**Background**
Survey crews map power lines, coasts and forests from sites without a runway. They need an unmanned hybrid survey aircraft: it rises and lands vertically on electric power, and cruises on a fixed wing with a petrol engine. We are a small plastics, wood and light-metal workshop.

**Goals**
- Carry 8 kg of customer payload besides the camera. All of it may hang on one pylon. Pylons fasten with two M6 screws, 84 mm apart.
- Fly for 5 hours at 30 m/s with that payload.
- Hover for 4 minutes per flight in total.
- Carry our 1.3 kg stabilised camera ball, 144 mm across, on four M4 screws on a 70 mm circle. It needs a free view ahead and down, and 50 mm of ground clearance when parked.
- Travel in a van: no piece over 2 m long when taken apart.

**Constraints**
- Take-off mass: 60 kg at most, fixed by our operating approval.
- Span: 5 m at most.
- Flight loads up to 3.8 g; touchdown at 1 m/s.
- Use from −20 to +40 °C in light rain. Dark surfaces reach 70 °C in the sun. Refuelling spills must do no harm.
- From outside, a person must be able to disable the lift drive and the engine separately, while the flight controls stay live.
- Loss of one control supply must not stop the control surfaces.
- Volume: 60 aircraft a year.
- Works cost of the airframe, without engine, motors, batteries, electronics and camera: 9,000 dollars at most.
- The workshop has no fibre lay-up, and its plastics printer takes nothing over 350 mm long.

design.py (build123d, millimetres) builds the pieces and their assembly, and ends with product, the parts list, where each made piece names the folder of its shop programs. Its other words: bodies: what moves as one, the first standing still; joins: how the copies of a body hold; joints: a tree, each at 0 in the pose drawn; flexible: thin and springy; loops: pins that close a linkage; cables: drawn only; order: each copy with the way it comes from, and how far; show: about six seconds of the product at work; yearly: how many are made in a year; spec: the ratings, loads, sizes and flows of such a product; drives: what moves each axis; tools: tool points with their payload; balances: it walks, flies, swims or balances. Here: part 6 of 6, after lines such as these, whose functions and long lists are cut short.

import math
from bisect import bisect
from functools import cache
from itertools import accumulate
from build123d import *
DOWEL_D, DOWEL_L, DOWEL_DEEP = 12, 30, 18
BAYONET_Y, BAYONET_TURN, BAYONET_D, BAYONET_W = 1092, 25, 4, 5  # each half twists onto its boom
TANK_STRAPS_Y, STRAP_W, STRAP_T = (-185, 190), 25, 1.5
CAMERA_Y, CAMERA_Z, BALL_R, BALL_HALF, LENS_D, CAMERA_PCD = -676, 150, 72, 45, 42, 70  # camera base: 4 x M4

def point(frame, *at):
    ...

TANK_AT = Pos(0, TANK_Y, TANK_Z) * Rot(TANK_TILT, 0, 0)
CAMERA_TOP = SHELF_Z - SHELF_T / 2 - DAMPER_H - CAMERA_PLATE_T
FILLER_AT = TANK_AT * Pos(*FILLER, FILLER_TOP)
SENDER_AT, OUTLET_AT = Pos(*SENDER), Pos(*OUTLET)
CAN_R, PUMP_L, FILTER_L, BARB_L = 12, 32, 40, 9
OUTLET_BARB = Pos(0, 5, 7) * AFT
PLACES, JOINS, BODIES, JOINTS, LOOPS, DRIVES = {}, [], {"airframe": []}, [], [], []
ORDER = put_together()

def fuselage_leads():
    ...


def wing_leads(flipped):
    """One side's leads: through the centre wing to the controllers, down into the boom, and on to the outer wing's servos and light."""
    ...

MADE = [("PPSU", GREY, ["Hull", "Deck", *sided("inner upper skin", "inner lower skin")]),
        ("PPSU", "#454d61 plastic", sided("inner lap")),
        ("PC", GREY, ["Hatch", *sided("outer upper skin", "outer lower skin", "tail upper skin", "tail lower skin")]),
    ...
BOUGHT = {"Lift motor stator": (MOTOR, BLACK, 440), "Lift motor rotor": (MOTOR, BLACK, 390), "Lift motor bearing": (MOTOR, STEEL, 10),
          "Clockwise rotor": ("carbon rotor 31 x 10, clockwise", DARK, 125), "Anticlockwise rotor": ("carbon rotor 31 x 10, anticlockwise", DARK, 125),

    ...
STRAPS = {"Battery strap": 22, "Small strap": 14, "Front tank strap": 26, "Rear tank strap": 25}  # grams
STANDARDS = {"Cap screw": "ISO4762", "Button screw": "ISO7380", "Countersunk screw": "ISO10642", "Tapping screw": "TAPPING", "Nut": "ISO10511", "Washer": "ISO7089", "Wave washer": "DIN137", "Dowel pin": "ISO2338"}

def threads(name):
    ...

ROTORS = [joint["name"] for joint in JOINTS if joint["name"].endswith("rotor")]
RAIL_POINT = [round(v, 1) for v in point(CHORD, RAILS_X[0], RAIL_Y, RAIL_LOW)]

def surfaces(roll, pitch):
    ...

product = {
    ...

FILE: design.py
    "pieces": {
        **{name: {"folder": name.lower().replace(" ", "_"), "material": material, "finish": finish} for material, finish, names in MADE for name in names},
        **{name: {"bought": what, "finish": finish, "grams": grams, **threads(name)} for name, (what, finish, grams) in BOUGHT.items()},
        **{name: {"bought": f"hook-and-loop webbing strap {STRAP_W}", "material": "fabric", "finish": "black fabric", "grams": grams, "flexible": True} for name, grams in STRAPS.items()},
        **{name: {"bought": f"{STANDARDS[kind]} {size}"} for name in PLACES for kind, _, size in [name.rpartition(" ")] if kind in STANDARDS},
        "Wing dowel": {"bought": f"ISO2338 {DOWEL_D}x{DOWEL_L}"},
        "Bayonet pin": {"bought": f"ISO2338 {BAYONET_D}x6"},
        "Insert": {"bought": "INSERT M4x6"},
        "Switch nut": {"bought": "ISO4035 M6x0.75"},
        "Red LED": {"bought": "LED 5", "finish": "red plastic"},
        "Green LED": {"bought": "LED 5", "finish": "green plastic"}},
    "bodies": BODIES,
    "joins": JOINS,
    "joints": JOINTS,
    "loops": LOOPS,
    "drives": DRIVES,
    # 8 kg in all hang on the four rails, within 10 of the balance point; the whole of it may hang on one inner rail. The camera counts in the empty mass.
    "tools": [{"on": "Payload rail-1", "at": RAIL_POINT, "payload_kg": 8}],
    "balances": True,  # it flies; on the ground it stands on its three feet
    # 52 V, 210 A in hover, 440 A peak: lift battery, fuse box, arming plug (the stop for the rotors), feed plug, bus bars in their box, two leads to each of four
    #   controllers, and from its plug three phase wires and a Hall sensor's lead to each lift motor. The controllers brake the rotors and limit their current to 110 A;
    #   a grey lead from the signal board commands each.
    # 24 V, 20 A: starter-generator, power unit; from there the lift battery's charger and the power board. The 6S battery, which the master switch turns on,
    #   starts the engine through the power unit, is charged by it, and feeds power unit and power board while the engine stands. The engine is started in the air,
    #   and stopped with its blades level before the landing.
    # 24 V, 2 A: power board to the camera gimbal (pan and tilt motors, encoders), whose pictures go to the radio. 24 V, 2 A: power board, ignition switch
    #   (the stop for the engine), engine controller, and from that the fuel pump, ignition, injector and throttle servo.
    # 8 V: the power unit's 12 A (25 A surge) and the power board's 2 x 5 A meet on the signal board, each behind its diode; either carries the 6 A of flight,
    #   and together they carry six stalled servos. Each servo has a 7 A fuse of its own there; then through the wing plugs to four aileron servos and two lights,
    #   and through the booms to two tail servos.
    # 5 V: the power unit's 3 A, which come with its signals, and the power board's 2 x 3 A meet in the autopilot, each behind its diode; from there radio, airspeed sensor, rangefinder, front satellite receiver and the signal leads of power unit and
    #   fuse box. The autopilot drives its ten commands itself; they and the engine controller's CAN line only cross the signal board, and need no supply there.
    # 5 V, 0.4 A: a fused regulator on the signal board, for the rear receiver and the level sender alone, each behind a resettable fuse.
    # Air comes in round the camera ball and at the belly's inlet, passes power unit, charger and lift battery, and leaves at the stern.
    "cables": [*fuselage_leads(), *wing_leads(False), *wing_leads(True)],
    "order": ORDER,
    "show": [{"move": {**surfaces(20, -25), "pan": 60, "tilt": 30}, "seconds": 1},
             {"move": {**surfaces(-20, 25), "pan": -60}, "seconds": 1},
             {"light": True, "seconds": 0.3},
             {"move": {**surfaces(0, 0), **{name: 1080 for name in ROTORS}, "pan": 0, "tilt": -70, "throttle": 20, "pusher": 720}, "seconds": 2, "steady": True},
             {"move": {**surfaces(10, -12), **{name: 1800 for name in ROTORS}, "pan": 30, "tilt": -20, "throttle": 75, "pusher": 2880}, "seconds": 2, "steady": True}],
    "spec": {"size": [4500, None, None], "grams": 43300,  # an estimate: 42 kg dry, and the camera
             "volts": 52, "watts": 11000,  # of the lift battery, in hover
             # Full thrust of one lift rotor, the payload at 3.8 g, and as much on the camera
             "loads": [{"on": "Motor plate-1", "newtons": 260, "way": [0, 0, 1]}, {"on": "Payload rail-1", "newtons": 300, "way": [0, 0, -1], "at": RAIL_POINT},
                       {"on": "Camera plate-1", "newtons": 300, "way": [0, 0, -1], "at": [0, CAMERA_Y, CAMERA_TOP]}],
             "flows": [{"of": "petrol", "bar": 0, "bore": 2, "in": [round(v, 1) for v in point(FILLER_AT, 0, 0, 12)], "out": [round(v, 1) for v in point(TANK_AT * OUTLET_AT * OUTLET_BARB, 0, 0, BARB_L - 2)]}]},
}
